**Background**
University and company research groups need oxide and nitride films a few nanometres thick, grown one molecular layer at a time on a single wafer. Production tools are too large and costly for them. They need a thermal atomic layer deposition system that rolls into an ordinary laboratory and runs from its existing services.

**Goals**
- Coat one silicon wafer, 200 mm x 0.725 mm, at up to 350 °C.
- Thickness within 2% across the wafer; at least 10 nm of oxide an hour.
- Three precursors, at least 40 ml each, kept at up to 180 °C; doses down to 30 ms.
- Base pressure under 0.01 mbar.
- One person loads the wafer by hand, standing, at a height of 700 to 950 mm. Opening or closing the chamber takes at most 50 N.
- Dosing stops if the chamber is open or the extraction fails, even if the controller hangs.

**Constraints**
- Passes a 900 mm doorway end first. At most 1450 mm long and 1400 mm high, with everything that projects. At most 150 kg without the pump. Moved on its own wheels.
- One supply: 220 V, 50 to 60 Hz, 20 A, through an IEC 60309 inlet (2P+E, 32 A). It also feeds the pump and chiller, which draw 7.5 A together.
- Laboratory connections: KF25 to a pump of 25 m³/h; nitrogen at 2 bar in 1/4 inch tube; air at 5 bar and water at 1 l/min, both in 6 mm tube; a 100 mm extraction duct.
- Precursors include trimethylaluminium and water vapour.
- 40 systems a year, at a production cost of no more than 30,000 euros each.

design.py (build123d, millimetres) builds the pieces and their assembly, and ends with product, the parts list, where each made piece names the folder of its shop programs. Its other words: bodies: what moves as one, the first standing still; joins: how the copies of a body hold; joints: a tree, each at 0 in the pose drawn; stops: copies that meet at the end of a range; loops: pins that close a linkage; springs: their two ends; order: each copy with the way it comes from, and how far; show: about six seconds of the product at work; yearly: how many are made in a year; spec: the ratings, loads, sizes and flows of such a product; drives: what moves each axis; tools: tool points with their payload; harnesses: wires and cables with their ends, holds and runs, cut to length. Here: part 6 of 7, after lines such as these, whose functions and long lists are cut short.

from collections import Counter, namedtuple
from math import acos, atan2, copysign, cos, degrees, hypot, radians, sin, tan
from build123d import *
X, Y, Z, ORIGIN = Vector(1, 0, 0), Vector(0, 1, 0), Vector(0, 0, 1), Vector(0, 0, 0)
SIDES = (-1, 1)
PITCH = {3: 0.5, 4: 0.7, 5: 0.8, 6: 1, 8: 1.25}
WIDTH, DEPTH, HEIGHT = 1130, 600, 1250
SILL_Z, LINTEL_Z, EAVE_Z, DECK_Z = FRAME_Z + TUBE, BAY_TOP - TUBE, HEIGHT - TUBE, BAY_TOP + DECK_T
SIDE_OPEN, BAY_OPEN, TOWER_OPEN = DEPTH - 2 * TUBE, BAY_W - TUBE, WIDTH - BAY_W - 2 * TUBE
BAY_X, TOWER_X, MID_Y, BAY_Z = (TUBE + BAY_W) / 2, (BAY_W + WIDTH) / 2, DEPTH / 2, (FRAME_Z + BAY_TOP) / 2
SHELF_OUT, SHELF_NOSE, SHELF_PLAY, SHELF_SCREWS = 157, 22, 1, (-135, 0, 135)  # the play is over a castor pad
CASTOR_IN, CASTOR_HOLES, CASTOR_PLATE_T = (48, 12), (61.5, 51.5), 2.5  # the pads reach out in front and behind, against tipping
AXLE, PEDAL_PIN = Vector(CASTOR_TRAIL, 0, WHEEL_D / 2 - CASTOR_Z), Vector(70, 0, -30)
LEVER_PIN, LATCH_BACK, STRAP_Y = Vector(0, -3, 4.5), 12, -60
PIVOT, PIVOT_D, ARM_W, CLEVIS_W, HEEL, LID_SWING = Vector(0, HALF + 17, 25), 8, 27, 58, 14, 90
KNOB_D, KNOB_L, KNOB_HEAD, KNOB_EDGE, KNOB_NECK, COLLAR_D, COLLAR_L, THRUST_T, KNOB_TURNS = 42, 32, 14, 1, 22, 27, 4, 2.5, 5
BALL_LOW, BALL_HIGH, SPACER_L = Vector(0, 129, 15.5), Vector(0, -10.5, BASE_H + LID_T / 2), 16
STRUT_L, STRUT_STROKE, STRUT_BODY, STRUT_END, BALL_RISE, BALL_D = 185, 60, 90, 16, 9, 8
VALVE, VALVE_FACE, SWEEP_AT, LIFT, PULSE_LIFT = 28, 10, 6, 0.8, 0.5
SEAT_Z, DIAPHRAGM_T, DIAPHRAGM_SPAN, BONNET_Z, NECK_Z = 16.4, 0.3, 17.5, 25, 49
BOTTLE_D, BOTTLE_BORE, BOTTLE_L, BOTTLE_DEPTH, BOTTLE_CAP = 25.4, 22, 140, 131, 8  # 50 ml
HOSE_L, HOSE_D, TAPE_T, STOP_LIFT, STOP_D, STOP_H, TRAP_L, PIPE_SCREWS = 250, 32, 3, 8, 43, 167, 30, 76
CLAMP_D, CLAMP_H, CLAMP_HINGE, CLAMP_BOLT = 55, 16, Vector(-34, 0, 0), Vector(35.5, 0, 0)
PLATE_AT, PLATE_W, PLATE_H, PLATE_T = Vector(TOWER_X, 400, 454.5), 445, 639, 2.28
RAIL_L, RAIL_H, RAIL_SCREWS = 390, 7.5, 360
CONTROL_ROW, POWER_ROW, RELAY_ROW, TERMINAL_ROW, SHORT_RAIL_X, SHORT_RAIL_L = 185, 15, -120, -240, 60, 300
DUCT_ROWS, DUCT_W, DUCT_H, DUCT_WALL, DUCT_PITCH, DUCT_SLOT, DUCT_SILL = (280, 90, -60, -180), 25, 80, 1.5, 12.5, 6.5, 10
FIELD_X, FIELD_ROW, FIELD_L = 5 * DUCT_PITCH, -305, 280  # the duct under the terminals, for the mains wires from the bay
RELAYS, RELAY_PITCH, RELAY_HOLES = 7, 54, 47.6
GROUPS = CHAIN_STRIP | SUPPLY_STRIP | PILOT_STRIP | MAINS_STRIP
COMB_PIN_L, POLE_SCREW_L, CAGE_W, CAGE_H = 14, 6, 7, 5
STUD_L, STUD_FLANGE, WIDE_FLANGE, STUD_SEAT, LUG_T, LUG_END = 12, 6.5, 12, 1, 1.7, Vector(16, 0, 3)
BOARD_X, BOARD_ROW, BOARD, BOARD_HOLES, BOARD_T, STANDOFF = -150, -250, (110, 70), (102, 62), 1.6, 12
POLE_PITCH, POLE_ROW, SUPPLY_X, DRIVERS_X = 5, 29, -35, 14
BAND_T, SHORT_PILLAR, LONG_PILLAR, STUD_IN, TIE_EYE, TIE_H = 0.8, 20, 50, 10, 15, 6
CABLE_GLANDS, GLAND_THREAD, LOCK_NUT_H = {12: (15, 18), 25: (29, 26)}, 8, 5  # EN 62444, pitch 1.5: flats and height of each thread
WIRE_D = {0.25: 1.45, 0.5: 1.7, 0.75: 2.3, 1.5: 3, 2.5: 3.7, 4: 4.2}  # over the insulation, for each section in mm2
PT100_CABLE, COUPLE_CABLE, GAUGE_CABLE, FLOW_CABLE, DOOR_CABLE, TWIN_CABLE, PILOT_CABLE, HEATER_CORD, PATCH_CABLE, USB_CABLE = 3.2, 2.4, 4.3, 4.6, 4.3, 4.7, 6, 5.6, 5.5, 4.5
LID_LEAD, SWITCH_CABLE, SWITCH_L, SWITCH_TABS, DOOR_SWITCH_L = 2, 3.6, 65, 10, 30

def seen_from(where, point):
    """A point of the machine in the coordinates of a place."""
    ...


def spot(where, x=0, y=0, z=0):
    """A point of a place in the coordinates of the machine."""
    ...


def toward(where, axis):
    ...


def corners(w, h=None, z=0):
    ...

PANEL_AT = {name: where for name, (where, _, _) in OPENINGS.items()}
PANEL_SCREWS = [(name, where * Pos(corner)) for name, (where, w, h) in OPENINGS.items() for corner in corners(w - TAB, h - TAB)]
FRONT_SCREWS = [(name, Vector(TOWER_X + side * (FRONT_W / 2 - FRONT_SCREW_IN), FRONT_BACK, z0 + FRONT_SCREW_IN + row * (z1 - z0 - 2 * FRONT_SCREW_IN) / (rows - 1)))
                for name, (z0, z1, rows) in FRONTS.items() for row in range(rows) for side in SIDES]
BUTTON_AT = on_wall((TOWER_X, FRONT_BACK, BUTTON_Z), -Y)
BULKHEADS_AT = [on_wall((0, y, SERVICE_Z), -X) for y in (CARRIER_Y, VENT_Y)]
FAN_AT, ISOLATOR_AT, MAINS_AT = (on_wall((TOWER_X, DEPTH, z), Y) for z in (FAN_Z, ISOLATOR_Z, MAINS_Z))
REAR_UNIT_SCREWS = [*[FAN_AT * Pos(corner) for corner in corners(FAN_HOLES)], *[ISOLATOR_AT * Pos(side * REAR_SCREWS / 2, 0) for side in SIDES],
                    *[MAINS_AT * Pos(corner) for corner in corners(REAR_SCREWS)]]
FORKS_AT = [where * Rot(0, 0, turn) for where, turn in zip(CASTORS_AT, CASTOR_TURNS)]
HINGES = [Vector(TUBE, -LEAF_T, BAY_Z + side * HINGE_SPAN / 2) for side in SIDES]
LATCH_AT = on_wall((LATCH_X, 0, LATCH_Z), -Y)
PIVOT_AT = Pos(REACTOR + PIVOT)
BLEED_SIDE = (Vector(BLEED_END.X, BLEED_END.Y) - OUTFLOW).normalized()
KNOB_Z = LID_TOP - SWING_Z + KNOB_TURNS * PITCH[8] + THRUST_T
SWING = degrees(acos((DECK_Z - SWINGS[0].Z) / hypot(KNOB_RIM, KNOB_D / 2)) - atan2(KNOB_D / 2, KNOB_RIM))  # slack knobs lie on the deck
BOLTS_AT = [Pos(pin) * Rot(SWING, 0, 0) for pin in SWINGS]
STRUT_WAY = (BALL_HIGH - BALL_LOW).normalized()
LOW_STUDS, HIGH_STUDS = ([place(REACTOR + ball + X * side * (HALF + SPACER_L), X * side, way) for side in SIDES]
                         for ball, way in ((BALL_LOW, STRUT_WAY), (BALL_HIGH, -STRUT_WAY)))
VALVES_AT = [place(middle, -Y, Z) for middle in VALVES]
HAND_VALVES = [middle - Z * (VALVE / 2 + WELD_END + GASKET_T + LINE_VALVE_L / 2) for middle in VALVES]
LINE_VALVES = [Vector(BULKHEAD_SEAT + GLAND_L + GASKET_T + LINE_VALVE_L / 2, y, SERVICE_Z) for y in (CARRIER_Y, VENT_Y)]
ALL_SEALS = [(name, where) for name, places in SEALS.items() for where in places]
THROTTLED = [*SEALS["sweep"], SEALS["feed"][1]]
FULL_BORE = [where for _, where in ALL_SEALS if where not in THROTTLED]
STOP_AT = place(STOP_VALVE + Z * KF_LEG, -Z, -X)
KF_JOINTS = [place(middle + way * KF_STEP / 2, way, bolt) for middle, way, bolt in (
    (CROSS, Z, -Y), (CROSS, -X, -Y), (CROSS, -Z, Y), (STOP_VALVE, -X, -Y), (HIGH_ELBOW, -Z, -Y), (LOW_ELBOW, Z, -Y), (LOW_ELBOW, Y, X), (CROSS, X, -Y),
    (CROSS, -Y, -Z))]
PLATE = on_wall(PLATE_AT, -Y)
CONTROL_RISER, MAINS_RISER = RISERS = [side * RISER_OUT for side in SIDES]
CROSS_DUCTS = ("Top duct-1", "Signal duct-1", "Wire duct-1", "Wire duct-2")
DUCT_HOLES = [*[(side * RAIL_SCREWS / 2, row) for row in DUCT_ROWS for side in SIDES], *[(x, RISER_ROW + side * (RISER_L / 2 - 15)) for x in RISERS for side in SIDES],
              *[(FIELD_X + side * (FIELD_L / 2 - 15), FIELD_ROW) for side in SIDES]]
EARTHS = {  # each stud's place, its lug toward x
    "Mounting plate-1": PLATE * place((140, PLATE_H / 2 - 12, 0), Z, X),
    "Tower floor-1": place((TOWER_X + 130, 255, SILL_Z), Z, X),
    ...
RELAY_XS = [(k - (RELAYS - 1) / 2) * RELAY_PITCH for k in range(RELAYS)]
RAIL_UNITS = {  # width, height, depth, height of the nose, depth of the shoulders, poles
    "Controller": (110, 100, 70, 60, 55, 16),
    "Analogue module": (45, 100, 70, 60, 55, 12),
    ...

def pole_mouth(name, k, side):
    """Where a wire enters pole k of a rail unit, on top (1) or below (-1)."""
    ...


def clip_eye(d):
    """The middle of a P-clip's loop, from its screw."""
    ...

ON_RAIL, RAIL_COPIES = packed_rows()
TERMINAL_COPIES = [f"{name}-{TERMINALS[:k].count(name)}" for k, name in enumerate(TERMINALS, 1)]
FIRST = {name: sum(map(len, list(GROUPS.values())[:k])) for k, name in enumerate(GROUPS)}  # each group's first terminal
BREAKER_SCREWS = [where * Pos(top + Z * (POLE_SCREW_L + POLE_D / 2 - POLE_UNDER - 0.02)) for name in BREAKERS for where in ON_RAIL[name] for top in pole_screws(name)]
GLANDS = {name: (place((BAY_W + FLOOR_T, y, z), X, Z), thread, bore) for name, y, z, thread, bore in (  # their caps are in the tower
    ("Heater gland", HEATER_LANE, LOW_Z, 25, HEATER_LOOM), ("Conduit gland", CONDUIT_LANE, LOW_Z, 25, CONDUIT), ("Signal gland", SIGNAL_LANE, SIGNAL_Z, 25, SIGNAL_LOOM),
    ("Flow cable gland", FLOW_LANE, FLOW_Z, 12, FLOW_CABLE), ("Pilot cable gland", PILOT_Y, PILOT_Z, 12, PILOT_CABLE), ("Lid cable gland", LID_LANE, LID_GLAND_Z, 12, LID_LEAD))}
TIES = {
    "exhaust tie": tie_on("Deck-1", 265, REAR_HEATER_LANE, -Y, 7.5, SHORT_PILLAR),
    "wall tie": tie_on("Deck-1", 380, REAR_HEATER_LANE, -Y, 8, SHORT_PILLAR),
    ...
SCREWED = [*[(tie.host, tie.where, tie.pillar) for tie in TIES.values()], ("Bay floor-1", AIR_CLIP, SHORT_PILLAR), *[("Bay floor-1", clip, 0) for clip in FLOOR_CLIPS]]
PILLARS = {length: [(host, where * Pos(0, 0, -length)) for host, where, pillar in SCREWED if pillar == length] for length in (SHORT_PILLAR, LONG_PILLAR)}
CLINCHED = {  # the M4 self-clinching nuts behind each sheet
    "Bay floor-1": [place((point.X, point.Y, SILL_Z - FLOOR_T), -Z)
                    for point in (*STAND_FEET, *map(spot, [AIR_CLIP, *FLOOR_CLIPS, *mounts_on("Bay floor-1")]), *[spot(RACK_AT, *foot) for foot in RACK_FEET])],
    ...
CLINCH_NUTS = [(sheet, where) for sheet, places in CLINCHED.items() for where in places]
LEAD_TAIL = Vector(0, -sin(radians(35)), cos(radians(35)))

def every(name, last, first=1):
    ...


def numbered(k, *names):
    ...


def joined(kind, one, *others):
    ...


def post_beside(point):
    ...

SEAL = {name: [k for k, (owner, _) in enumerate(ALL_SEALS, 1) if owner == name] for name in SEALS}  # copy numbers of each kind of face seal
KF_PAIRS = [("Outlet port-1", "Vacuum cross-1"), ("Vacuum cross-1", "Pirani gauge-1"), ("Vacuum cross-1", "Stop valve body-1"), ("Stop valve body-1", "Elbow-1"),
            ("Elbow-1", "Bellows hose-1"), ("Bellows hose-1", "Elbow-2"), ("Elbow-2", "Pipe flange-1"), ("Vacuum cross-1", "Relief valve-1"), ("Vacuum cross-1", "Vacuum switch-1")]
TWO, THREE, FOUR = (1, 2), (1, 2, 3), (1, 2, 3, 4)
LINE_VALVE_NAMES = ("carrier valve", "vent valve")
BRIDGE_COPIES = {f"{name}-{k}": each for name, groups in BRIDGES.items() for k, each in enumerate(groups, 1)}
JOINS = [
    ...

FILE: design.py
    *[join for k in THREE for join in (
        *joined("weld", f"Valve body-{k}", f"Male end-{SEAL['outlet'][k - 1]}", f"Male end-{SEAL['sweep'][k - 1]}", f"Gland-{SEAL['source'][k - 1]}"),
        [*numbered(k, "Valve body", "Valve seat"), "stake"],
        *joined("clamp", f"Valve body-{k}", "Upper shoe-1", "Lower shoe-1"),  # the heater block's screws draw its halves shut
        *joined("weld", f"Bottle cap-{k}", f"Bottle-{k}", f"Gland-{SEAL['bottle'][k - 1]}"),
        *joined("clamp", f"Bottle-{k}", f"Bottle jacket-{k}"))],  # straps draw the jacket tight
    # The frame is MIG welded and ground flush
    *joined("weld", "Front rail-1", "Hinge post-1", "Middle post-1", "Tall post-1", *every("Cross rail", 3), "Bay floor-1", "Tower floor-1", *every("Castor pad", 2)),
    *joined("weld", "Rear rail-1", "Short post-1", "Middle post-2", "Tall post-2", *every("Cross rail", 3), "Bay floor-1", "Tower floor-1", *every("Castor pad", 4, 3)),
    *[join for k, post in zip(TWO, ("Hinge post-1", "Short post-1")) for join in (
        *joined("weld", f"Deck rail-{k}", post, f"Middle post-{k}", "Cross rail-4", f"Deck tab-{k}", f"Deck tab-{k + 2}"),
        *joined("weld", f"Top rail-{k}", f"Middle post-{k}", f"Tall post-{k}", "Cross rail-7", "Cross rail-8", *every("Roof tab", 2 * k, 2 * k - 1)),
        *joined("weld", f"Middle post-{k}", "Cross rail-5"),
        *joined("weld", f"Tall post-{k}", "Cross rail-6"))],
    *joined("weld", "Middle post-1", "Front ledge-1", "Door keeper-1"),
    *joined("weld", "Tall post-1", "Front ledge-2"),
    *[[f"Panel tab-{k}", host, "weld"] for k, host in enumerate(
        [post_beside(where.position) for _, where in PANEL_SCREWS] + ["Tower floor-1", "Tower floor-1", "Cross rail-5", "Cross rail-6"], 1)],
    *joined("weld", "Bay rear panel-1", "Extract spigot-1"),
    *joined("weld", "Rear shelf-1", "Shelf back-1"),
    *joined("weld", "Roof-1", *every("Roof stud", 4)),
    *joined("weld", "Tower rear panel-1", *every("Clip stud", 3)),
    *joined("weld", "Cross rail-5", "Deck sill-1", *every("Clip stud", 6, 4)),
    *joined("weld", "Cross rail-6", "Clip stud-7"),
    *joined("weld", "Short post-1", "Clip stud-8"),
    *joined("weld", "Door-1", "Door stiffener-1"),  # spot welds
    *[[f"Earth stud-{k}", host, "weld"] for k, host in enumerate(EARTHS, 1)],
    # A rivet nut is upset behind the wall, and the sheet flows into a clinch nut's undercut
    *joined("crimp", "Hinge post-1", *every("Rivet nut", 4)),
    *joined("crimp", "Rear rail-1", *every("Rivet nut", 7, 5)),
    *[[f"Clinch nut-{k}", sheet, "crimp"] for k, (sheet, _) in enumerate(CLINCH_NUTS, 1)],
    *joined("crimp", "Mounting plate-1", *every("Small clinch nut", 4)),
    *joined("glue", "End panel-1", "Rating plate-1"),
    *joined("glue", "Deck-1", "Deck seal-1"),
    *joined("press", "Deck-1", "Cable bush-1"),
    # The unions' nuts swage ferrules on the tubes and can be undone
    *joined("crimp", "Gas bulkhead-1", "Carrier lead-1", f"Gland-{SEAL['supply'][0]}"),
    *joined("crimp", "Gas bulkhead-2", "Vent lead-1", f"Gland-{SEAL['supply'][1]}"),
    *joined("crimp", "Carrier lead-1", "Lead union-1"),
    # Pressed in or laid in
    *[[*numbered(k, *names), "press"] for k in TWO for names in (("Swing pin", "Base fork"), ("Thrust ring", "Knob"))],
    *[["Chuck cover-1", foot, "rests"] for foot in every("Chuck foot", 3)],
    *joined("rests", "Chuck plate-1", "Wafer-1"),
    *joined("rests", "Outlet port-1", "Trap-1"),
    *joined("linked", "Trap-1", "Trap foil-1"),
    *joined("rests", "Reactor base-1", "Inner O-ring-1", "Outer O-ring-1"),
    # Sensors and cartridges are set in ceramic cement
    *joined("glue", "Chuck plate-1", "Chuck thermometer-1"),
    *joined("glue", "Reactor base-1", "Thermometer-1"),
    *joined("glue", "Upper shoe-1", *every("Cartridge heater", 2)),
    *joined("glue", "Lower shoe-1", *every("Cartridge heater", 4, 3), "Thermometer-2"),
    *[[jaw, flange, "clamp"] for k, flanges in enumerate(KF_PAIRS, 1) for jaw in every("KF jaw", 2 * k, 2 * k - 1) for flange in flanges],
    *joined("linked", "Header-1", "Header wrap-1"),
    *[[*numbered(k, "Source wrap", "Hand valve body"), "linked"] for k in THREE],
    *joined("linked", "Vacuum cross-1", "Cross wrap-1"),
    *joined("linked", "Stop valve body-1", "Stop valve wrap-1"),
    *joined("linked", "Elbow-1", "Elbow wrap-1"),
    *joined("linked", "Bellows hose-1", "Hose wrap-1"),
    # Electrics
    *[join for rail, copies in RAIL_COPIES.items() for join in joined("clamp", rail, *[copy for copy in copies if copy.startswith("Rail end clamp")])],
    *[[f"Duct lid-{k}", duct, "snap"] for k, duct in enumerate(CROSS_DUCTS, 1)],
    *joined("snap", "Field duct-1", "Field duct lid-1"),
    *joined("snap", "Riser duct-1", "Riser lid-1"),
    *joined("snap", "Right riser duct-1", "Riser lid-2"),
    # The bridges' pins spring into the terminals and pull out again
    *[[bridge, TERMINAL_COPIES[FIRST[name] + k], "press"] for bridge, name in BRIDGE_COPIES.items() for k in range(len(GROUPS[name]))],
    *joined("glue", "Screen case-1", "Screen bezel-1", "Screen face-1"),  # bonded by the panel's maker
]


def joint(name, kind, on, point, axis, span=None, **more):
    """A joint is named after the body that it moves."""
    return {"name": name, "type": kind, "on": on, "moves": name, "at": point, "axis": axis, **({"range": span} if span else {}), **more}


LEVER_LIFT, LATCH_TURN = 35, 90
JOINTS = [
    # The gas springs hold the lid open past 30 degrees, and its pin also floats 0.8 upward in the clevis
    joint("lid", "hinge", "frame", PIVOT_AT.position, -X, [0, LID_SWING], holds_by=["Gas spring tube-1", "Gas spring rod-1"]),
    *[each for k, low, high, bolt in zip(TWO, LOW_STUDS, HIGH_STUDS, BOLTS_AT) for each in (
        joint(f"strut {k}", "hinge", "frame", spot(low, z=BALL_RISE), -X),
        joint(f"strut rod {k}", "slide", f"strut {k}", spot(high, z=BALL_RISE), STRUT_WAY, [0, round(STRUT_L - (BALL_HIGH - BALL_LOW).length)]),
        joint(f"clamp {k}", "hinge", "frame", bolt.position, -X, [0, SWING], holds_by="hand"),
        joint(f"knob {k}", "screw", f"clamp {k}", spot(bolt, z=KNOB_Z), toward(bolt, -Z), [-360 * 16, 360 * KNOB_TURNS], pitch=PITCH[8], after={f"clamp {k}": SWING}, comes_out=True))],
    joint("door", "hinge", "frame", HINGES[0], -Z, [0, 180], after={"latch lever": LEVER_LIFT, "latch": LATCH_TURN}),
    joint("latch", "hinge", "door", LATCH_AT.position, Y, [0, LATCH_TURN], after={"latch lever": LEVER_LIFT}, holds_by=["Latch housing-1", "Latch spindle-1"]),
    joint("latch lever", "hinge", "latch", spot(LATCH_AT, *LEVER_PIN), -X, [0, LEVER_LIFT], holds_by="hand"),
    *[joint(f"pulse valve {k}", "slide", "frame", spot(where, z=NECK_Z), -Y, [0, PULSE_LIFT]) for k, where in zip(THREE, VALVES_AT)],
    *[joint(f"hand valve {k}", "screw", "frame", middle - Y * 15, -Y, [0, 90], pitch=4 * LIFT) for k, middle in zip(THREE, HAND_VALVES)],
    *[joint(name, "slide", "frame", middle + Z * 20, Z, [0, LIFT]) for name, middle in zip(LINE_VALVE_NAMES, LINE_VALVES)],
    joint("stop valve", "slide", "frame", spot(STOP_AT, z=90), -Z, [0, STOP_LIFT]),
    joint("button", "slide", "frame", BUTTON_AT.position, Y, [0, 2.5]),
    joint("isolator", "hinge", "frame", ISOLATOR_AT.position, -Y, [0, 90]),
    joint("fan", "hinge", "frame", spot(FAN_AT, z=-12), Y),
    *[each for k, where in zip(FOUR, FORKS_AT) for each in (
        joint(f"swivel {k}", "hinge", "frame", spot(where, z=-10), Z),
        joint(f"wheel {k}", "hinge", f"swivel {k}", spot(where, *AXLE), toward(where, Y)),
        joint(f"pedal {k}", "hinge", f"swivel {k}", spot(where, *PEDAL_PIN), toward(where, Y), [0, 15], holds_by=numbered(k, "Castor fork", "Castor pedal")))],
]

STOPS = [
    {"joint": "lid", "at": 0, "between": ["Lid-1", "Reactor base-1"]},
    {"joint": "lid", "at": LID_SWING, "between": ["Hinge arm-1", "Hinge clevis-1"]},
    {"joint": "door", "at": 0, "between": ["Door-1", "Door keeper-1"]},
    {"joint": "door", "at": 180, "between": ["Door leaf-1", "Post leaf-1"]},
    *[{"joint": f"clamp {k}", "at": 0, "between": [f"Knob-{k}", "Deck-1"]} for k in TWO],
    *[{"joint": f"clamp {k}", "at": SWING, "between": numbered(k, "Swing bolt", "Lid fork")} for k in TWO],
    *[{"joint": f"knob {k}", "at": 360 * KNOB_TURNS, "between": numbered(k, "Thrust ring", "Lid fork")} for k in TWO],
    *[{"joint": f"pulse valve {k}", "at": 0, "between": numbered(k, "Diaphragm", "Valve seat")} for k in THREE],
    *[{"joint": f"pulse valve {k}", "at": PULSE_LIFT, "between": numbered(k, "Valve piston", "Valve cap")} for k in THREE],
]

# Rated at 5 bar and peak at 6 bar on the piston's area
DRIVES = [
    *[{"joint": f"pulse valve {k}", "by": numbered(k, "Valve barrel", "Valve piston"), "rated": 385, "peak": 465, "speed": 80, "brake": False} for k in THREE],
    *[{"joint": name, "by": numbered(k, "Line valve body", "Line valve stem"), "rated": 375, "peak": 450, "speed": 40, "brake": False} for k, name in zip(TWO, LINE_VALVE_NAMES)],
    {"joint": "stop valve", "by": ["Stop valve actuator-1", "Stop valve poppet-1"], "rated": 455, "peak": 545, "speed": 40, "brake": False},
    {"joint": "fan", "by": ["Fan frame-1", "Fan rotor-1"], "rated": 0.008, "peak": 0.015, "speed": 13800, "brake": False},
]


# ================================================================ Product: order of assembly
def put(way, travel, *names):
    return {"put": list(names), "from": way, "travel": travel}


def reach(path, *names):
    return {"put": list(names), "path": path}


def wind(name):
    return {"put": [name], "in_place": "wound"}


def group(name, first, *steps):
    return {"group": name, "steps": [{"put": [first] if isinstance(first, str) else first}, *steps]}


def seal_way(n):
    return toward(ALL_SEALS[n - 1][1], Z)


def weld_gland(n):
    return put(-seal_way(n), 15, f"@gland {n}")


def gasket(n):
    where = ALL_SEALS[n - 1][1]
    return f"Orifice gasket-{THROTTLED.index(where) + 1}" if where in THROTTLED else f"Seal gasket-{FULL_BORE.index(where) + 1}"


def gasket_on_male(n):
    return put(seal_way(n), 10, gasket(n))


def gasket_in_nut(n):
    return put(-seal_way(n), 18, gasket(n))


def kf_ring(k, way):
    return put(way, 12, *numbered(k, "Centring ring", "Centring O-ring"))


def kf_clamp(k):
    """The jaws close on the flanges from both sides, then the bolt swings into their lugs."""
    where, under_rail = KF_JOINTS[k - 1], [Y * -70, Z * -18, Y * -DEPTH]
    return [reach([toward(where, move), *(under_rail if spot(where, *move).Z + CLAMP_D / 2 > LINTEL_Z else [])], name)
            for move, name in ((Y * 30, f"KF jaw-{2 * k - 1}"), (Y * -30, f"KF jaw-{2 * k}"), (X * 30, f"KF clamp bolt-{k}"))]


def kf_joint(k, way, *names):
    return kf_ring(k, way), put(way, 20, *names), *kf_clamp(k)


def earth(host, piece):
    return f"Earth {piece}-{list(EARTHS).index(host) + 1}"


def earth_stud(host):
    return put(toward(EARTHS[host], Z), 20, earth(host, "stud"))


def earthing(*hosts, side=None):
    """Each lug comes crimped to its wire; behind a panel it comes in from an open side."""
    ways = [(toward(EARTHS[host], Z), earth(host, piece)) for host in hosts for piece in ("lug", "nut")]
    return [put(way, 20, name) if side is None else reach([way * 70, side * TOWER_OPEN], name) for way, name in ways]


def holders(host, way, *clips):
    """The pillars, tie mounts and clips of one sheet, and their screws."""
    pillars = [f"{name}-{k}" for name, length in (("Short pillar", SHORT_PILLAR), ("Long pillar", LONG_PILLAR)) for k, (owner, _) in enumerate(PILLARS[length], 1) if owner == host]
    return (put(way, 15, *pillars), put(way, 15, *[f"Tie mount-{k}" for k, tie in enumerate(TIES.values(), 1) if tie.host == host], *clips),
            put(way, 15, *[f"Pillar screw-{k}" for k, (owner, _, _) in enumerate(SCREWED, 1) if owner == host]))


def clinch(sheet):
    return put(toward(CLINCHED[sheet][0], Z), 10, *[f"Clinch nut-{k}" for k, (owner, _) in enumerate(CLINCH_NUTS, 1) if owner == sheet])


def hang_panel(name, built=None):
    way = toward(PANEL_AT[name], Z)
    return put(way, 90, built or name), put(way, 15, *[f"Panel screw-{k}" for k, (owner, _) in enumerate(PANEL_SCREWS, 1) if owner == name])


def hang_front(name, built=None):
    return put(-Y, 70, built or name), put(-Y, 30, *[f"Front screw-{k}" for k, (owner, _) in enumerate(FRONT_SCREWS, 1) if owner == name])


def castor(k):
    """Each bolt comes from the side away from the pedal."""
    swivel, trail = numbered(k, "Castor fork", "Castor wheel", "Castor tyre", "Castor pedal"), toward(FORKS_AT[k - 1], X)
    holes = sorted(enumerate(corners(*CASTOR_HOLES), 4 * k - 3), key=lambda hole: -trail.dot(hole[1]))
    yield put(-Z, 30, f"Castor plate-{k}", *swivel)
    for n, corner in holes:
        way = min([Z.cross(corner) * side for side in SIDES], key=trail.dot)
        yield reach([Z * -2, way * 3], f"Castor washer-{n}")
        yield reach([Z * -12.2, way * 3], f"Castor bolt-{n}") | ({"aside": dict.fromkeys(swivel, -way)} if n == holes[0][0] else {})


def pulse_valve(k):
    outlet, sweep_port, source = (SEAL[name][k - 1] for name in ("outlet", "sweep", "source"))
    return (
        group(f"stem {k}", f"Valve stem-{k}", put(Y, 10, f"Diaphragm-{k}")),
        group(f"piston {k}", f"Valve piston-{k}", put(-Y, 12, f"Piston O-ring-{k}")),
        group(f"valve {k}", f"Valve body-{k}", put(Z, 15, f"Male end-{outlet}"), put(Y, 15, f"Male end-{sweep_port}"), weld_gland(source),
              put(-Y, 20, f"Valve seat-{k}"), put(-Y, 20, f"@stem {k}"),
              *[put(-Y, 60, name) for name in (*numbered(k, "Bonnet", "Bonnet nut", "Valve stem O-ring", "Valve barrel"), f"@piston {k}", *numbered(k, "Valve spring", "Valve cap"))],
              put(Z, 12, f"Air fitting-{k}")),
        gasket_in_nut(outlet), put(-Z, 25, f"@valve {k}"))


def precursor(k):
    source, bottle = SEAL["source"][k - 1], SEAL["bottle"][k - 1]
    return (
        group(f"bottle {k}", f"Bottle cap-{k}", weld_gland(bottle), put(-Z, 15, f"Bottle-{k}"), gasket_in_nut(bottle), put(Z, 25, *numbered(k, "Hand valve body", "Hand valve knob"))),
        gasket_in_nut(source), put(-Z, 25, f"@bottle {k}"), put(-Z, BOTTLE_L, f"Bottle jacket-{k}"), wind(f"Source wrap-{k}"))


# Valve pistons, strut spacers, ball studs and the hinge's set screws go in with thread adhesive for 230 C
ORDER = [
    # Frame
    {"put": ["Front rail-1"]},
    put(Y, 30, *every("Cross rail", 3)),
    put(Y, 30, "Rear rail-1"),
    group("bay floor", "Bay floor-1", clinch("Bay floor-1")),
    put(Z, 40, "@bay floor"),
    group("tower floor", "Tower floor-1", clinch("Tower floor-1")),
    put(Z, 40, "@tower floor"),
    put(Z, 60, "Hinge post-1", "Short post-1", *every("Middle post", 2), *every("Tall post", 2)),
    put(Z, 60, *every("Deck rail", 2), *every("Top rail", 2)),
    put(Z, 60, *every("Cross rail", 8, 4)),
    put(Z, 20, *every("Roof tab", 4)),
    put(-Z, 20, *every("Castor pad", 4)),
    put(Z, 20, *every("Deck tab", 4), "Deck sill-1"),
    put(-Y, 40, *every("Front ledge", 2), "Door keeper-1"),
    put(Y, 250, *every("Panel tab", 32, 29)),
    *[put(toward(where, Z), 15, *every("Panel tab", 4 * k + 4, 4 * k + 1)) for k, where in enumerate(PANEL_AT.values())],
    put(-Y, 20, *every("Rivet nut", 4)),
    put(Y, 20, *every("Rivet nut", 7, 5)),
    *[step for k in FOUR for step in castor(k)],
    group("roof", "Roof-1", put(-Z, 20, *every("Roof stud", 4))),
    put(Z, 30, "@roof"),
    reach([Z * -60, X * WIDTH], *every("Roof nut", 4)),
    put(Z, 20, *every("Clip stud", 7, 4)),
    put(-Y, 20, "Clip stud-8"),
    *map(earth_stud, ("Tower floor-1", "Rear rail-1", "Hinge post-1")),
    group("partition", "Partition-1", clinch("Partition-1"), put(X, 20, *numbered(1, *GLANDS)), put(-X, 20, *every("Heater socket", 6), *every("Sensor socket", 4)),
          put(-X, 15, *every("Large gland nut", 3), *every("Small gland nut", 3)), put(X, 15, *every("Large socket nut", 6), *every("Small socket nut", 4)),
          *holders("Partition-1", -X), put(-X, 20, "Pilot manifold-1", "Filter regulator-1", "Extract switch-1"), put(-X, 15, *every("Air unit screw", 6))),
    *hang_panel("Partition-1", "@partition"),
    *holders("Bay floor-1", Z, *every("Loom clip", 3), "Air line clip-1"),
    *holders("Tower floor-1", Z),
    group("deck", "Deck-1", *holders("Deck-1", -Z)),
    put(Z, 70, "@deck"),
    *[reach([Z * -70, Y * -DEPTH], *every(name, 4)) for name in ("Deck washer", "Deck screw")],

    # Reactor
    group("outlet port", "Outlet port-1", put(BLEED_SIDE, 15, "Moat tube-1")),
    group("base", "Reactor base-1", put(-Z, 20, "@outlet port"), put(-Z, 20, "Stem port-1", "Male end-1"), put(-Z, 80, "Wall heater-1"),
          put(-Z, 15, *every("Heater clip", 4)), put(-Z, 15, *every("Clip screw", 4)), earth_stud("Reactor base-1"),
          put(-Y, 15, *every("Base fork", 2)), put(-Y, 45, *every("Fork screw", 4)), put(-X, 15, "Strut spacer-1"), put(X, 15, "Strut spacer-2")),
    put(Z, 15, *every("Foot insulator", 4)),
    put(Z, 80, "@base"),
    reach([Z * -70, Y * -DEPTH], *every("Base screw", 4)),
    {"put": ["Deck seal-1"], "in_place": "poured"},
    put(Z, 20, "Cable bush-1"),
    put(-Y, 40, "Front guard-1"),
    put(X, 40, "Right guard-1"),
    put(-X, 40, "Left guard-1"),
    put(Z, 40, "Rear guard-1"),
    put(Z, 15, *every("Wall guard screw", 8)),
    reach([Z * -80, Y * -DEPTH], "Thermometer-1"),
    group("chuck cover", "Chuck cover-1", put(-Z, 15, "Chuck stem-1")),
    group("brazed chuck", "Chuck plate-1", put(-Z, 15, "Chuck element-1"), put(-Z, 130, "@chuck cover")),
    group("chuck", "@brazed chuck", put(-Z, 140, "Chuck thermometer-1")),
    put(Z, 40, *every("Chuck foot", 3)),
    put(Z, 180, "@chuck"),
    *[put(-Z, 100, name) for name in ("Stem O-ring-1", "Stem follower-1", "Stem nut-1")],
    group("trap", "Trap-1", wind("Trap foil-1")),
    put(Z, 70, "@trap"),
    put(Z, 70, "Inner O-ring-1", "Outer O-ring-1", "Wafer-1"),
    put(Y, 20, "Hinge clevis-1"),
    put(Y, 50, *every("Clevis screw", 2)),
    group("lid", "Lid-1", put(Y, 25, *every("Water plug", 2)), put(X, 25, *every("Water plug", 4, 3)), put(Y, 15, "Hinge arm-1"), put(-Y, 15, "Handle-1"),
          put(-Z, 15, "Lid liner-1"), put(-Z, 15, *every("Liner screw", 4)), put(Z, 15, *every("Water fitting", 2)), put(Y, 15, "Lid sensor-1"),
          put(-Y, 15, *every("Lid fork", 2)), put(-Y, 45, *every("Fork screw", 8, 5)), put(-X, 15, "Strut spacer-3"), put(X, 15, "Strut spacer-4")),
    put(Z, 40, "@lid"),
    put(X, 65, "Hinge pin-1"),
    put(Z, 25, *every("Hinge set screw", 2)),
    *[put(X * side, 20, *numbered(k, "Ball stud", "Ball socket", "Gas spring tube", "Gas spring rod"), *numbered(k + 2, "Ball socket", "Ball stud")) for k, side in zip(TWO, SIDES)],
    *[step for k, side, bolt in zip(TWO, SIDES, BOLTS_AT) for step in (
        group(f"clamp {k}", f"Knob-{k}", put(toward(bolt, -Z), 10, f"Thrust ring-{k}"), put(toward(bolt, -Z), 30, f"Swing bolt-{k}")),
        put(-Y, 30, f"@clamp {k}"), put(X * side, 35, f"Swing pin-{k}"))],

    # Gas delivery: each nut goes over its gland before the gland is welded
    *[group(f"gland {n}", f"Gland-{n}", put(seal_way(n), 60, f"Seal nut-{n}")) for n in range(1, len(ALL_SEALS) + 1)],
    group("outlet manifold", "Header-1", put(-X, 15, "Header plug-1"), put(X, 15, "Header plug-2"), *map(weld_gland, SEAL["inlet"] + SEAL["outlet"])),
    gasket_on_male(*SEAL["inlet"]),
    put(-Z, 25, "@outlet manifold"),
    *[step for k in THREE for step in pulse_valve(k)],
    group("upper shoe", "Upper shoe-1", put(-X, 15, "Thermal cut-out-1"), put(-X, 30, *every("Cut-out screw", 2))),
    put(Y, 80, "@upper shoe"),
    put(Y, 80, "Lower shoe-1"),
    put(Z, 35, *every("Shoe screw", 4)),
    *[step for k, way in zip(TWO, (Z, -Z)) for step in (
        put(Y, 80, *every("Reflector spacer", 2 * k, 2 * k - 1)), put(Y, 80, f"Reflector-{k}"), reach([way * 15, Y * 80], *every("Reflector screw", 2 * k, 2 * k - 1)))],
    put(-Y, 40, *every("Cartridge heater", 4), "Thermometer-2"),
    group("hanger", "Valve hanger-1", earth_stud("Valve hanger-1")),
    reach([X * 10, Z * -50, Y * -DEPTH], "@hanger"),
    reach([X * 15, Y * -DEPTH], *every("Hanger screw", 2)),
    reach([Z * -60, Y * -DEPTH], *every("Hanger screw", 4, 3)),
    group("carrier manifold", "Header-2", put(X, 15, "Header plug-3"), put(-X, 15, "Header reducer-1"), put(Y, 15, "Carrier tube-1"), put(-X, 15, "Vent tube-1"),
          *map(weld_gland, SEAL["sweep"] + SEAL["feed"])),
    *map(gasket_on_male, SEAL["sweep"]),

    put(Y, 25, "@carrier manifold"),
    group("flow controller", ["Flow controller block-1", "Flow controller case-1"], put(-Z, 15, "Flow stand-1"), put(-Z, 35, *every("Flow controller screw", 2))),
    *[group(name, numbered(k, "Line valve body", "Line valve stem"), put(-Z, 15, f"Valve stand-{k}"),
            *[put(-Z, 35, *every(each, 2 * k, 2 * k - 1)) for each in ("Line valve washer", "Line valve screw")], put(Z, 12, f"Air fitting-{k + 3}")) for k, name in zip(TWO, LINE_VALVE_NAMES)],
    group("spool", f"@gland {SEAL['spool'][0]}", weld_gland(SEAL["spool"][1])),
    *map(gasket_in_nut, SEAL["feed"]),
    put(-X, 20, "@flow controller"),
    gasket_on_male(SEAL["spool"][1]),
    put(-X, 20, "@spool"),
    gasket_in_nut(SEAL["spool"][0]),
    *[put(-X, 20, f"@{name}") for name in LINE_VALVE_NAMES],
    put(Z, 15, *every("Stand screw", 6)),
    *[step for n in SEAL["supply"] for step in (gasket_on_male(n), put(-X, 20, f"@gland {n}"))],

    # Exhaust
    *kf_joint(1, -Z, "Vacuum cross-1"),
    *kf_joint(2, -X, "Pirani gauge-1"),
    *kf_joint(8, X, "Relief valve-1"),
    *kf_joint(3, -Z, "Stop valve body-1", "Stop valve actuator-1", "Stop valve poppet-1"),
    put(-Z, 12, "Air fitting-6"),
    *kf_joint(9, -Y, "Vacuum switch-1"),
    *kf_joint(4, -X, "Elbow-1"),
    *kf_joint(5, -Z, "Bellows hose-1"),
    *kf_joint(6, -Z, "Elbow-2"),
    *map(wind, numbered(1, "Header wrap", "Cross wrap", "Stop valve wrap", "Elbow wrap", "Hose wrap")),
    group("exhaust pipe", "Exhaust pipe-1", put(-Y, 170, "Pipe plate-1"), put(-Y, 15, "Pipe flange-1"), put(-X, 15, "Pipe flange-2")),
    group("bay rear", "Bay rear panel-1", clinch("Bay rear panel-1"), put(Y, 15, "Extract spigot-1"), put(-Y, 15, "Extract nipple-1"),
          put(Y, 180, "@exhaust pipe"), put(-Y, 15, *every("Pipe screw", 4))),
    kf_ring(7, Y),
    *hang_panel("Bay rear panel-1", "@bay rear"),
    *kf_clamp(7),
    group("shelf", "Rear shelf-1", put(-Y, 10, "Shelf back-1")),
    put(Y, 20, "@shelf"),
    reach([Y * 80, Z * -40, Y * SHELF_OUT], *every("Shelf screw", 3)),

    # Electrics
    group("electrics", "Mounting plate-1", clinch("Mounting plate-1"), put(Y, 10, *every("Small clinch nut", 4)), earth_stud("Mounting plate-1"),
          put(-Y, 20, *every("DIN rail", 2), "Terminal rail-1", *every("Solid state relay", RELAYS), *every("Standoff", 4)),
          put(-Y, 50, *every("Rail screw", 6), *every("Relay screw", 2 * RELAYS)),
          *[put(X, RAIL_L, name) for copies in RAIL_COPIES.values() for name in copies],
          put(-Y, 20, *BRIDGE_COPIES), reach([Z * -(COMB_PIN_L + 2), Y * -100], "Comb busbar-1"), put(-Y, 15, *every("Breaker screw", len(BREAKER_SCREWS))),
          put(-Y, 20, "Valve board-1"), put(-Y, 15, *every("Board screw", 4)),
          put(-Y, 130, *CROSS_DUCTS, "Field duct-1", "Riser duct-1", "Right riser duct-1"), put(-Y, 130, *every("Duct screw", len(DUCT_HOLES))),
          *holders("Mounting plate-1", -Y), *earthing("Mounting plate-1")),
    reach([Y * 100, Z * 30, Y * 250], "@electrics"),
    reach([Y * 20, Z * 30, Y * 250], *every("Plate screw", 4)),
    put(Z, 20, *every("Rear clip", 5, 3), "Small clip-2"),
    put(Z, 20, *every("Clip nut", 7, 4)),
    *[put(-Y, 20, name) for name in ("Post clip-1", "Clip nut-8")],
    *earthing("Tower floor-1", "Reactor base-1", "Valve hanger-1"),
    reach([Y * 25, X * -100, Y * -150], "Door switch-1"),
    group("console", "Screen panel-1", put(-Y, 50, "Screen case-1", "Screen bezel-1", "Screen face-1"), put(Y, 45, *every("Screen clamp", 4)), put(Y, 15, *every("Screen screw", 4)),
          put(-Y, 45, "Button body-1", "Button cap-1"), put(Y, 45, "Button nut-1", "USB socket-1"), put(-Y, 15, *every("USB screw", 2))),
    *hang_front("Screen panel-1", "@console"),
    group("tower rear", "Tower rear panel-1", put(-Y, 15, *every("Clip stud", 3)), earth_stud("Tower rear panel-1"),
          put(-Y, 20, "Fan frame-1", "Fan rotor-1"), put(-Y, 40, "Isolator body-1", "Isolator knob-1"), put(-Y, 20, "Mains inlet-1"),
          put(Y, 15, *every("Rear unit screw", len(REAR_UNIT_SCREWS))), put(-Y, 15, "Finger guard-1", *every("Rear clip", 2), "Small clip-1"), put(-Y, 15, *every("Guard screw", 4), *every("Clip nut", 3))),
    *hang_panel("Tower rear panel-1", "@tower rear"),
    *earthing("Tower rear panel-1", side=X),
    *earthing("Rear rail-1"),
    put(-Y, PLATE_AT.Y, *every("Duct lid", 4)),
    reach([Y * -30, Z * 30, Y * -PLATE_AT.Y], "Field duct lid-1"),
    *[reach([Y * -60, X * -side * 60, Y * -PLATE_AT.Y], f"Riser lid-{k}") for k, side in zip(TWO, SIDES)],

    # Covers, bottles and door
    *[step for name in ("Tower left panel-1", "Upper right panel-1", "Lower right panel-1") for step in hang_panel(name)],
    *hang_front("Name strip-1"),
    *hang_front("Lower front panel-1"),
    reach([Z * 40, Y * -MID_Y], "Bottle rack-1"),
    put(Z, 15, *every("Rack screw", 4)),
    *[step for k in THREE for step in precursor(k)],
    put(-Y, MID_Y, "Rack bar-1"),
    reach([Z * 15, Y * -MID_Y], *every("Rack screw", 6, 5)),
    group("door", "Door-1", put(Y, 25, "Door stiffener-1"), earth_stud("Door-1"),
          *[put(-Y, 15, *numbered(k, "Door leaf", "Post leaf")) for k in TWO], put(-Y, 25, *every("Leaf screw", 8, 5)), put(Y, 20, *every("Leaf nut", 4)),
          put(-Y, 35, "Latch housing-1", "Latch spindle-1", "Latch lever-1"), put(Y, 25, "Latch strap-1"), put(Y, 15, "Latch screw-1")),
    put(-Y, 40, "@door"),
    put(-Y, 25, *every("Leaf screw", 4)),
    *earthing("Hinge post-1"),
    *earthing("Door-1", side=-X),
    *[reach([Y * 35, X * -650], name) for name in ("Latch cam-1", "Latch washer-1", "Latch screw-2")],
    group("left end", "End panel-1", earth_stud("End panel-1"), put(-X, 10, *every("Grommet", 3)),
          put(-X, 30, *every("Gas bulkhead", 2), "Air bulkhead-1", *every("Outlet", 2), "Pump outlet-1", "Rating plate-1"),
          put(X, 30, *every("Bulkhead nut", 2), "Air bulkhead nut-1", *every("Outlet screw", 6)), put(-X, 15, *every("Tube nut", 2)), put(X, 15, *every("Tube nut", 4, 3), "Air tube nut-1"),
          *earthing("End panel-1")),
    *hang_panel("End panel-1", "@left end"),
    put(-X, 25, "Carrier lead-1", "Vent lead-1"),
    put(toward(BULKHEADS_AT[0], LEAD_TAIL), 20, "Lead union-1"),
]


# ================================================================ Product: ends, holds and the ways through the ducts
Node = namedtuple("Node", "name kind at way words")  # an end or a hold of a harness
Lead = namedtuple("Lead", "kind d bend colours")  # a wire or cable, and the radius of its middle when it is dressed
MAINS_VOLTS, LIVE, NEUTRAL, EARTH = 220, "brown", "blue", "green-yellow"
MAINS_COLOURS = (LIVE, NEUTRAL, EARTH)
LANE_PITCH, RAMP, THIN_BEND = 4.6, 52, 6
LANES = [Vector(k * LANE_PITCH, k * LANE_PITCH, DUCT_SILL + n * LANE_PITCH) for n in range(15) for k in (-0.5, 0.5, -1.5, 1.5)]
DUCT_COPIES = dict(zip(DUCT_ROWS, CROSS_DUCTS)) | {FIELD_ROW: "Field duct-1"}
RISER_COPIES = dict(zip(RISERS, ("Riser duct-1", "Right riser duct-1")))
# The steps that wiring follows: three on the bench, then the mounting plate, the bay's last switch and the tower's rear panel in the frame
PARTITION_BUILT, PLATE_BUILT, REAR_PANEL_BUILT = "Air unit screw-6", earth("Mounting plate-1", "nut"), "Clip nut-3"
PLATE_FITTED, BAY_FITTED, REAR_PANEL_FITTED = "Plate screw-4", "Door switch-1", earth("Rear rail-1", "nut")
HARNESSES, FILLED_LANES, FILLED_SLOTS = [], set(), Counter()


def single(mm2, colour, insulation=""):
    return Lead(f"{mm2} mm2 {colour} {insulation}".strip(), WIRE_D[mm2], 2.5 * WIRE_D[mm2], [colour])


def multicore(kind, d, *colours):
    return Lead(kind, d, d * (6.25 if "screened" in kind else 4), colours)


def end(name, on, by, point, out, **more):
    return Node(name, "ends", point, out, {"on": on, "by": by, "at": point, "out": out, **more})


def loose_end(name, by, point, along):
    return Node(name, "ends", point, along, {"by": by, "at": point, "along": along})


def hold(name, point, along, **more):
    """Without a tie or a clip it is a breakout."""
    return Node(name, "holds", point, along, {"at": point, "along": along, **more})


def tie(name, d=None):
    """d is the size of a lead that shares the tie with a loom, and lies next to the saddle."""
    _, where, _, loom = TIES[name]
    return hold(name, spot(where, TIE_EYE, 0, TIE_H + (d or loom) / 2), toward(where, Y), tie=f"Tie mount-{list(TIES).index(name) + 1}")


def in_clip(copy, where, d):
    return hold(copy, spot(where, *clip_eye(d)), toward(where, Y), by=copy)


def in_gland(name):
    where, thread, _ = GLANDS[name]
    return hold(name, spot(where, z=CABLE_GLANDS[thread][1] - 5), X, by=f"{name}-1")


def lug(host):
    where = EARTHS[host]
    return end(f"{host} earth", earth(host, "stud"), "ring M5", spot(where, *(LUG_END + Z * STUD_SEAT)), toward(where, X), drawn=earth(host, "lug"))


def pole(copy, k, side, count=1, label=None):
    """Ferrules in neighbouring poles of a rail unit from pole k on, on top (1) or below (-1)."""
    name, _, number = copy.rpartition("-")
    w, *_, poles = RAIL_UNITS[name]
    middle = spot(ON_RAIL[name][int(number) - 1], *pole_mouth(name, k + (count - 1) / 2, side))
    return end(f"{label or f'{copy} pole {k + 1}'} {'top' if side > 0 else 'bottom'}", copy, "ferrule", middle, Z * side, row=X, pitch=w / poles)


def terminal(name, k, side, count=1):
    return pole(TERMINAL_COPIES[FIRST[name] + k], 0, side, count, f"terminal {name}/{k + 1}")


def channel(module, k, count=5):
    """An analogue input's poles: supply, signal, signal common, 0 V and screen. After the second input comes the first output."""
    return pole(f"Analogue module-{module}", 5 * (k % 2), 1 if k < 2 else -1, count)


def relay_pole(k, screw):
    x, side = {"load": (-1, -1), "line": (1, -1), "plus": (-1, 1), "minus": (1, 1)}[screw]
    copy = f"Solid state relay-{k + 1}"
    return end(f"{copy} {screw}", copy, "ring M4", spot(PLATE, RELAY_XS[k] + 14 * x, RELAY_ROW + 22 * side, 26), Z * side, row=-Y)


def board_pole(name, ref, x, side):
    point = spot(PLATE, BOARD_X + x, BOARD_ROW + side * (POLE_ROW + 5), STANDOFF + BOARD_T + 4)
    return Node(f"{ref} {name}", "ends", point, Z * side, {"board": "Valve board-1", "ref": ref, "out": Z * side})


def later(node, step):
    """An end or hold that is connected at a later step than its harness."""
    return node._replace(words=node.words | {"after": step})


def to(**coordinates):
    """A point of a run that differs from the one before in these coordinates."""
    return coordinates


def taut(*holds):
    """Holds in a row, with the free lengths between them."""
    return [holds[0], *[step for a, b in zip(holds, holds[1:]) for step in (round((b.at - a.at).length) + 1, b)]]


def duct_row(node):
    y = seen_from(PLATE, node.at).Y
    return min((row for row in DUCT_COPIES if node.way.Z * (row - y) > 0), key=lambda row: abs(row - y))


def free_lane(lead, route):
    """Takes the lane nearest its ends' depth that is empty along a route. Only thin wires lie by the walls."""
    steps = [(round(point.X / DUCT_PITCH), round(point.Y / DUCT_PITCH)) for point in route]
    stretch = [(i, j) for (i0, j0), (i1, j1) in zip(steps, steps[1:]) for i in range(min(i0, i1), max(i0, i1) + 1) for j in range(min(j0, j1), max(j0, j1) + 1)]
    lanes = sorted((lane for lane in LANES if lead.bend < THIN_BEND or abs(lane.X) < LANE_PITCH), key=lambda lane: abs(2 * lane.Z - route[0].Z - route[-1].Z))
    lane = next(lane for lane in lanes if FILLED_LANES.isdisjoint((*lane, *step) for step in stretch))
    FILLED_LANES.update((*lane, *step) for step in stretch)
    return lane


def main_duct(route, riser):
    """The duct that holds most of a route, and how much."""
    shares = Counter()
    for a, b in zip(route, route[1:]):
        if a.Y == b.Y:
            shares[DUCT_COPIES.get(a.Y)] += abs(b.X - max(a.X, CONTROL_RISER))
        else:
            shares[RISER_COPIES[riser]] += abs(b.Y - min(a.Y, DUCT_ROWS[0]))
    return shares.most_common(1)[0]


def onto_lane(node, lead, lane, far):
    """From an end into the duct, and along it toward a far point, going over to the lane's depth.
    A cable goes straight in, where a finger is broken out; a wire takes the nearest slot, over those that are in it already."""
    point, row, side = seen_from(PLATE, node.at), duct_row(node), node.way.Z
    corner, inward, mouth = Vector(point.X, row + lane.Y, point.Z), Y * side, []
    if len(lead.colours) == 1:
        slot, play = DUCT_PITCH * round(point.X / DUCT_PITCH), (DUCT_SLOT - lead.d) / 2 - 0.3
        corner += Vector(min(max(point.X, slot - play), slot + play) - point.X, 0, lead.d * FILLED_SLOTS[slot, row, side])
        FILLED_SLOTS[slot, row, side] += 1
        mouth = [corner - inward * max(DUCT_W / 2 + 1 + side * lane.Y, 2 * THIN_BEND, 1.5 * lead.bend)]
    ramp = [Vector(corner.X + copysign(RAMP, far.X - point.X), corner.Y, lane.Z)] if abs(far.X - point.X) > 2.5 * RAMP else []
    onward = ([*ramp, Vector(far.X, corner.Y, far.Z)][0] - corner).normalized()
    turn = [corner + way * 0.65 * lead.bend for way in (-inward, onward)] if mouth and lead.bend > THIN_BEND else [corner]  # a thick wire turns in two steps
    return mouth + turn + ramp


class Harness:
    """Gathers one entry of "harnesses"; its runs name the ends and holds."""

    def __init__(self, name, after):
        self.words = {"name": name, "after": after, "ends": {}, "holds": {}, "runs": [], "wires": [], "cables": []}
        HARNESSES.append(self.words)

    def run(self, *steps, **how):
        """Through ends, holds and points. With a free length it hangs as it likes; without one it is dressed along the points."""
        dressed, via = not any(isinstance(step, int) for step in steps), []
        for step in steps:
            if isinstance(step, Node):
                self.words[step.kind][step.name], here = step.words, step.at
                via.append(step.name)
            elif isinstance(step, int):
                via.append(step)
            else:
                here = Vector(*(dict(zip("xyz", here)) | step).values()) if isinstance(step, dict) else step
                via.append([round(value, 1) for value in here])
        self.words["runs"].append({"via": via, "dressed": dressed, **how})

    def wire(self, net, lead, start, finish, amps=0, pins=(1, 1)):
        self.words["wires"].append([net, f"{start.name}.{pins[0]}", f"{finish.name}.{pins[1]}", lead.kind, round(amps, 2)])

    def cable(self, lead, start, finish, nets=(), amps=0.001, pins=None):
        """Its cores lie on these pins at its start, and in turn at its finish."""
        cores = [[net, str(pins[k] if pins else k + 1), str(k + 1), colour, 0 if colour in (EARTH, "bare") else round(amps, 3)] for k, (net, colour) in enumerate(zip(nets, lead.colours))]
        self.words["cables"].append({"kind": lead.kind, "d": lead.d, "from": start.name, "to": finish.name, **({"cores": cores} if cores else {})})

    def duct(self, lead, start, finish, entry=None):
        """A run in a lane of the ducts; mains changes rows in the right riser, all else in the left one.
        From off the plate it enters in line with its "row", or a riser by its "side" or its "top"."""
        first, last = seen_from(PLATE, start.at), seen_from(PLATE, finish.at)
        rows = [first.Y if entry in ("side", "top") else duct_row(finish if entry else start), duct_row(finish)]
        riser = MAINS_RISER if len(lead.colours) == 1 and lead.colours[0] in MAINS_COLOURS else CONTROL_RISER
        turns = [Vector(riser, row) for row in rows if rows[0] != rows[1]]
        route = [Vector(first.X, rows[0], first.Z), *turns, Vector(last.X, rows[1], last.Z)]
        lane = free_lane(lead, route if entry != "top" else [turns[0] + Z * last.Z, *route[2:]])
        turns = [turn + lane for turn in turns]
        if entry == "side":
            points = [Vector(turns[0].X, first.Y, first.Z), *([turns[0] + Y * 1.5 * RAMP] if rows[1] - rows[0] > 2.5 * RAMP else []), turns[1]]
        elif entry == "row":
            points = [Vector(first.X + RAMP, rows[0] + lane.Y, lane.Z)] if last.X - first.X > 2.5 * RAMP else []
        else:
            points = turns if entry else onto_lane(start, lead, lane, [*turns, last][0]) + turns
        points = points + onto_lane(finish, lead, lane, [first, *turns][-1])[::-1]
        copy, share = main_duct(route, riser)
        length = sum((b - a).length for a, b in zip([first, *points], [*points, last]))
        self.run(start, *[spot(PLATE, *point) for point in points], finish, **({"in": copy} if share > length / 2 + DUCT_PITCH else {}))

    def link(self, net, lead, amps, *ends):
        """Wires on the mounting plate, from each end to the next."""
        for start, finish in zip(ends, ends[1:]):
            self.duct(lead, start, finish)
            self.wire(net, lead, start, finish, amps)

    def land(self, net, lead, start, breakout, finish, amps=0, pin=1):
        """A wire from the bay that leaves its loom at the field duct's mouth."""
        self.duct(lead, breakout, finish, "row")
        self.wire(net, lead, start, finish, amps, (pin, 1))


# ================================================================ Product: harnesses
# Supplies and loads. Each wire has a printed sleeve with its net, and is insulated for 300 V or more, as mains and 24 V meet in three of the ducts.
# A rail terminal's clamp takes one ferrule; where a wire loops on, a relay's screw takes two rings back to back,
# and the contactor's output and one line relay's input take a twin ferrule.
#   220 V 20 A, 4 mm2: 32 A mains inlet, isolator, main breaker C20 with a 30 mA residual current trip, then the comb busbar to three branches.
#     Heater breaker C16, 10.6 A, 2.5 mm2: contactor, nine solid state relays, and a fuse terminal for each heater's own leads.
#       5 A, 0.75 mm2: chuck 800 W, wall 600 W. 2 A, 0.5 mm2: cut-out and two series pairs of cartridges 300 W, header tape 50 W, four exhaust tapes 290 W,
#       and, through sockets in the partition, three bottle jackets of 60 W and three source tapes of 40 W.
#     Branch breaker 1, C10, 0.7 A, 1.5 mm2: the 24 V supply. Branch breaker 2, C10, up to 8.6 A, 1.5 mm2 in conduit: three looped outlets for pump and chiller.
#     The earth terminals reach the frame, the mounting plate, the supply and its 0 V, the outlets, the end panel, the reactor, the valve block, the chuck and the six
#       sockets, whose shells earth the partition. Door and rear panel have straps; the deck and the other panels are earthed by their screws, whose seats are masked.
#   24 V 5 A, 0.75 mm2 to the terminals and 0.5 mm2 from them: controller, three analogue modules, limiter, touch panel; behind a 2 A fuse each, the fan and the button.
#     The analogue modules feed and read nine thermometers, the gauge and the flow controller by screened cables, whose screens are earthed there only.
#     Button (ON), door switch (DOOR) and limiter (HEAT) lie in series with the contactor's coil. The limiter trips on the chuck element,
#       on the wall heater, and on the lid at 85 C, which means that its water has failed.
#     The chain goes on through the extract switch (DRAUGHT) and the vacuum switch (DOSE) to the dosing relay's coil. Only that relay's contact (PULSE) feeds
#       the three pulse valves' pilots: an open door or lid, lost extraction or a trip shuts off the precursors, whatever the controller does.
#     Controller inputs 1 to 4 watch the chain; a vent ends 2 s after the vacuum switch opens. The controller pulses only under 7 mbar.
#     ON feeds the valve board and the other three pilots, so the button shuts every valve. Controller outputs 1 to 7, 14 and 15 fire the relays, and
#       8 to 13 the board's six drivers, whose 8-core cable plugs into the pilot manifold.
#   Air 5 bar: front bulkhead, 6 mm tubes through the filter regulator to the pilot manifold, then 4 mm tubes to the six valve actuators.
# In the bay the ties are ETFE and the sleeves silicone-coated glass braid. P-clips and glands are drawn tight once their loom lies in them.
EXHAUST_TAPES = {"Cross wrap-1": 80, "Stop valve wrap-1": 80, "Elbow wrap-1": 30, "Hose wrap-1": 100}  # watts
ZONES = {"chuck": 800, "wall": 600, "valves": 300, "jacket 1": 60, "jacket 2": 60, "jacket 3": 60, "exhaust": sum(EXHAUST_TAPES.values()), "header": 50, "source": 3 * 40}
AMPS = {zone: watts / MAINS_VOLTS for zone, watts in ZONES.items()}  # in the order of the relays
EARTHED = ["Chuck element-1", "Reactor base-1", "Valve hanger-1", *every("Heater socket", 6), "Outlet-1", "End panel-1", "Tower floor-1"]  # under the earth terminals
PLUS, MINUS, SIGNAL, CHAIN = (single(0.5, colour) for colour in ("red", "black", "white", "violet"))
BOND, STRAP = single(4, EARTH), single(4, EARTH, "flex")
PT100 = multicore("4x0.14 screened PTFE cable", PT100_CABLE, "red", "red", "white", "white", "bare")
COUPLE = multicore("2x0.22 screened PTFE thermocouple cable, type K", COUPLE_CABLE, "green", "white", "bare")
LID_COUPLE = multicore("2x0.14 screened flex PTFE thermocouple cable, type K", LID_LEAD, "green", "white", "bare")
TWIN = multicore("2x0.5 cable", TWIN_CABLE, "black", "red")


def live(zone, k=None):
    """A heater's net behind its fuse."""
    return f"L_{zone}{'' if k is None else k + 1}".upper().replace(" ", "")


def mains_poles(zone, k=0):
    """The fuse terminal and the neutral terminal of one load."""
    return terminal(zone, k, -1), terminal("N", FIRST[zone] + k - FIRST["header"], -1)


def earth_pole(copy):
    return terminal("PE", EARTHED.index(copy), -1)


def field_mouth(depth):
    return hold("duct mouth", spot(PLATE, FIELD_X - FIELD_L / 2 - 6, FIELD_ROW, depth), X)


def pt100_nets(zone):
    return [f"T_{zone}_{core}".upper().replace(" ", "") for core in ("I1", "U1", "U2", "I2")] + ["SCREEN"]


def wire_plate_mains():
    """On the bench, before the plate goes in."""
    h = Harness("Plate mains", PLATE_BUILT)
    heavy, light, amps = single(2.5, LIVE), single(1.5, LIVE), list(AMPS.values())
    h.link("N", single(4, NEUTRAL), 20, pole("Main breaker-1", 1, -1), terminal("N", 14, 1))
    h.link("L_OUTLETS", light, 8.6, pole("Branch breaker-2", 0, 1), terminal("outlets", 0, 1))
    for k, (net, start) in enumerate((("L_SUPPLY", pole("Branch breaker-1", 0, 1)), ("N", terminal("N", 12, 1)), ("PE", terminal("PE", 3, 1)))):
        h.link(net, single(1.5, MAINS_COLOURS[k]), 0.7 * (net != "PE"), start, pole("Power supply-1", k, -1))
    h.link("L_HEATERS", heavy, sum(amps), pole("Heater breaker-1", 0, 1), pole("Contactor-1", 2, 1))
    switched = pole("Contactor-1", 2, -1)
    lines = [*[relay_pole(k, "line") for k in range(RELAYS)], switched]
    for k in range(RELAYS):
        h.link("L_SWITCHED", heavy, sum(amps[:k + 1]), lines[k + 1], lines[k])
    h.link("L_SWITCHED", heavy, sum(amps[RELAYS:]), switched, pole("Line relay-2", 1, -1), pole("Line relay-1", 1, -1))
    loads = [*[relay_pole(k, "load") for k in range(RELAYS)], *[pole(f"Line relay-{k}", 0, -1) for k in TWO]]
    for k, (zone, load) in enumerate(zip(ZONES, loads), 1):
        h.link(f"L_ZONE{k}", heavy, AMPS[zone], load, terminal(zone, 0, 1))
    h.duct(BOND, lug("Mounting plate-1"), terminal("PE", 5, 1), "top")
    h.wire("PE", BOND, lug("Mounting plate-1"), terminal("PE", 5, 1))
    h.link("GND>PE", single(1.5, EARTH), 0, pole("Power supply-1", 2, 1), terminal("PE", 1, 1))  # the supply's second minus pole
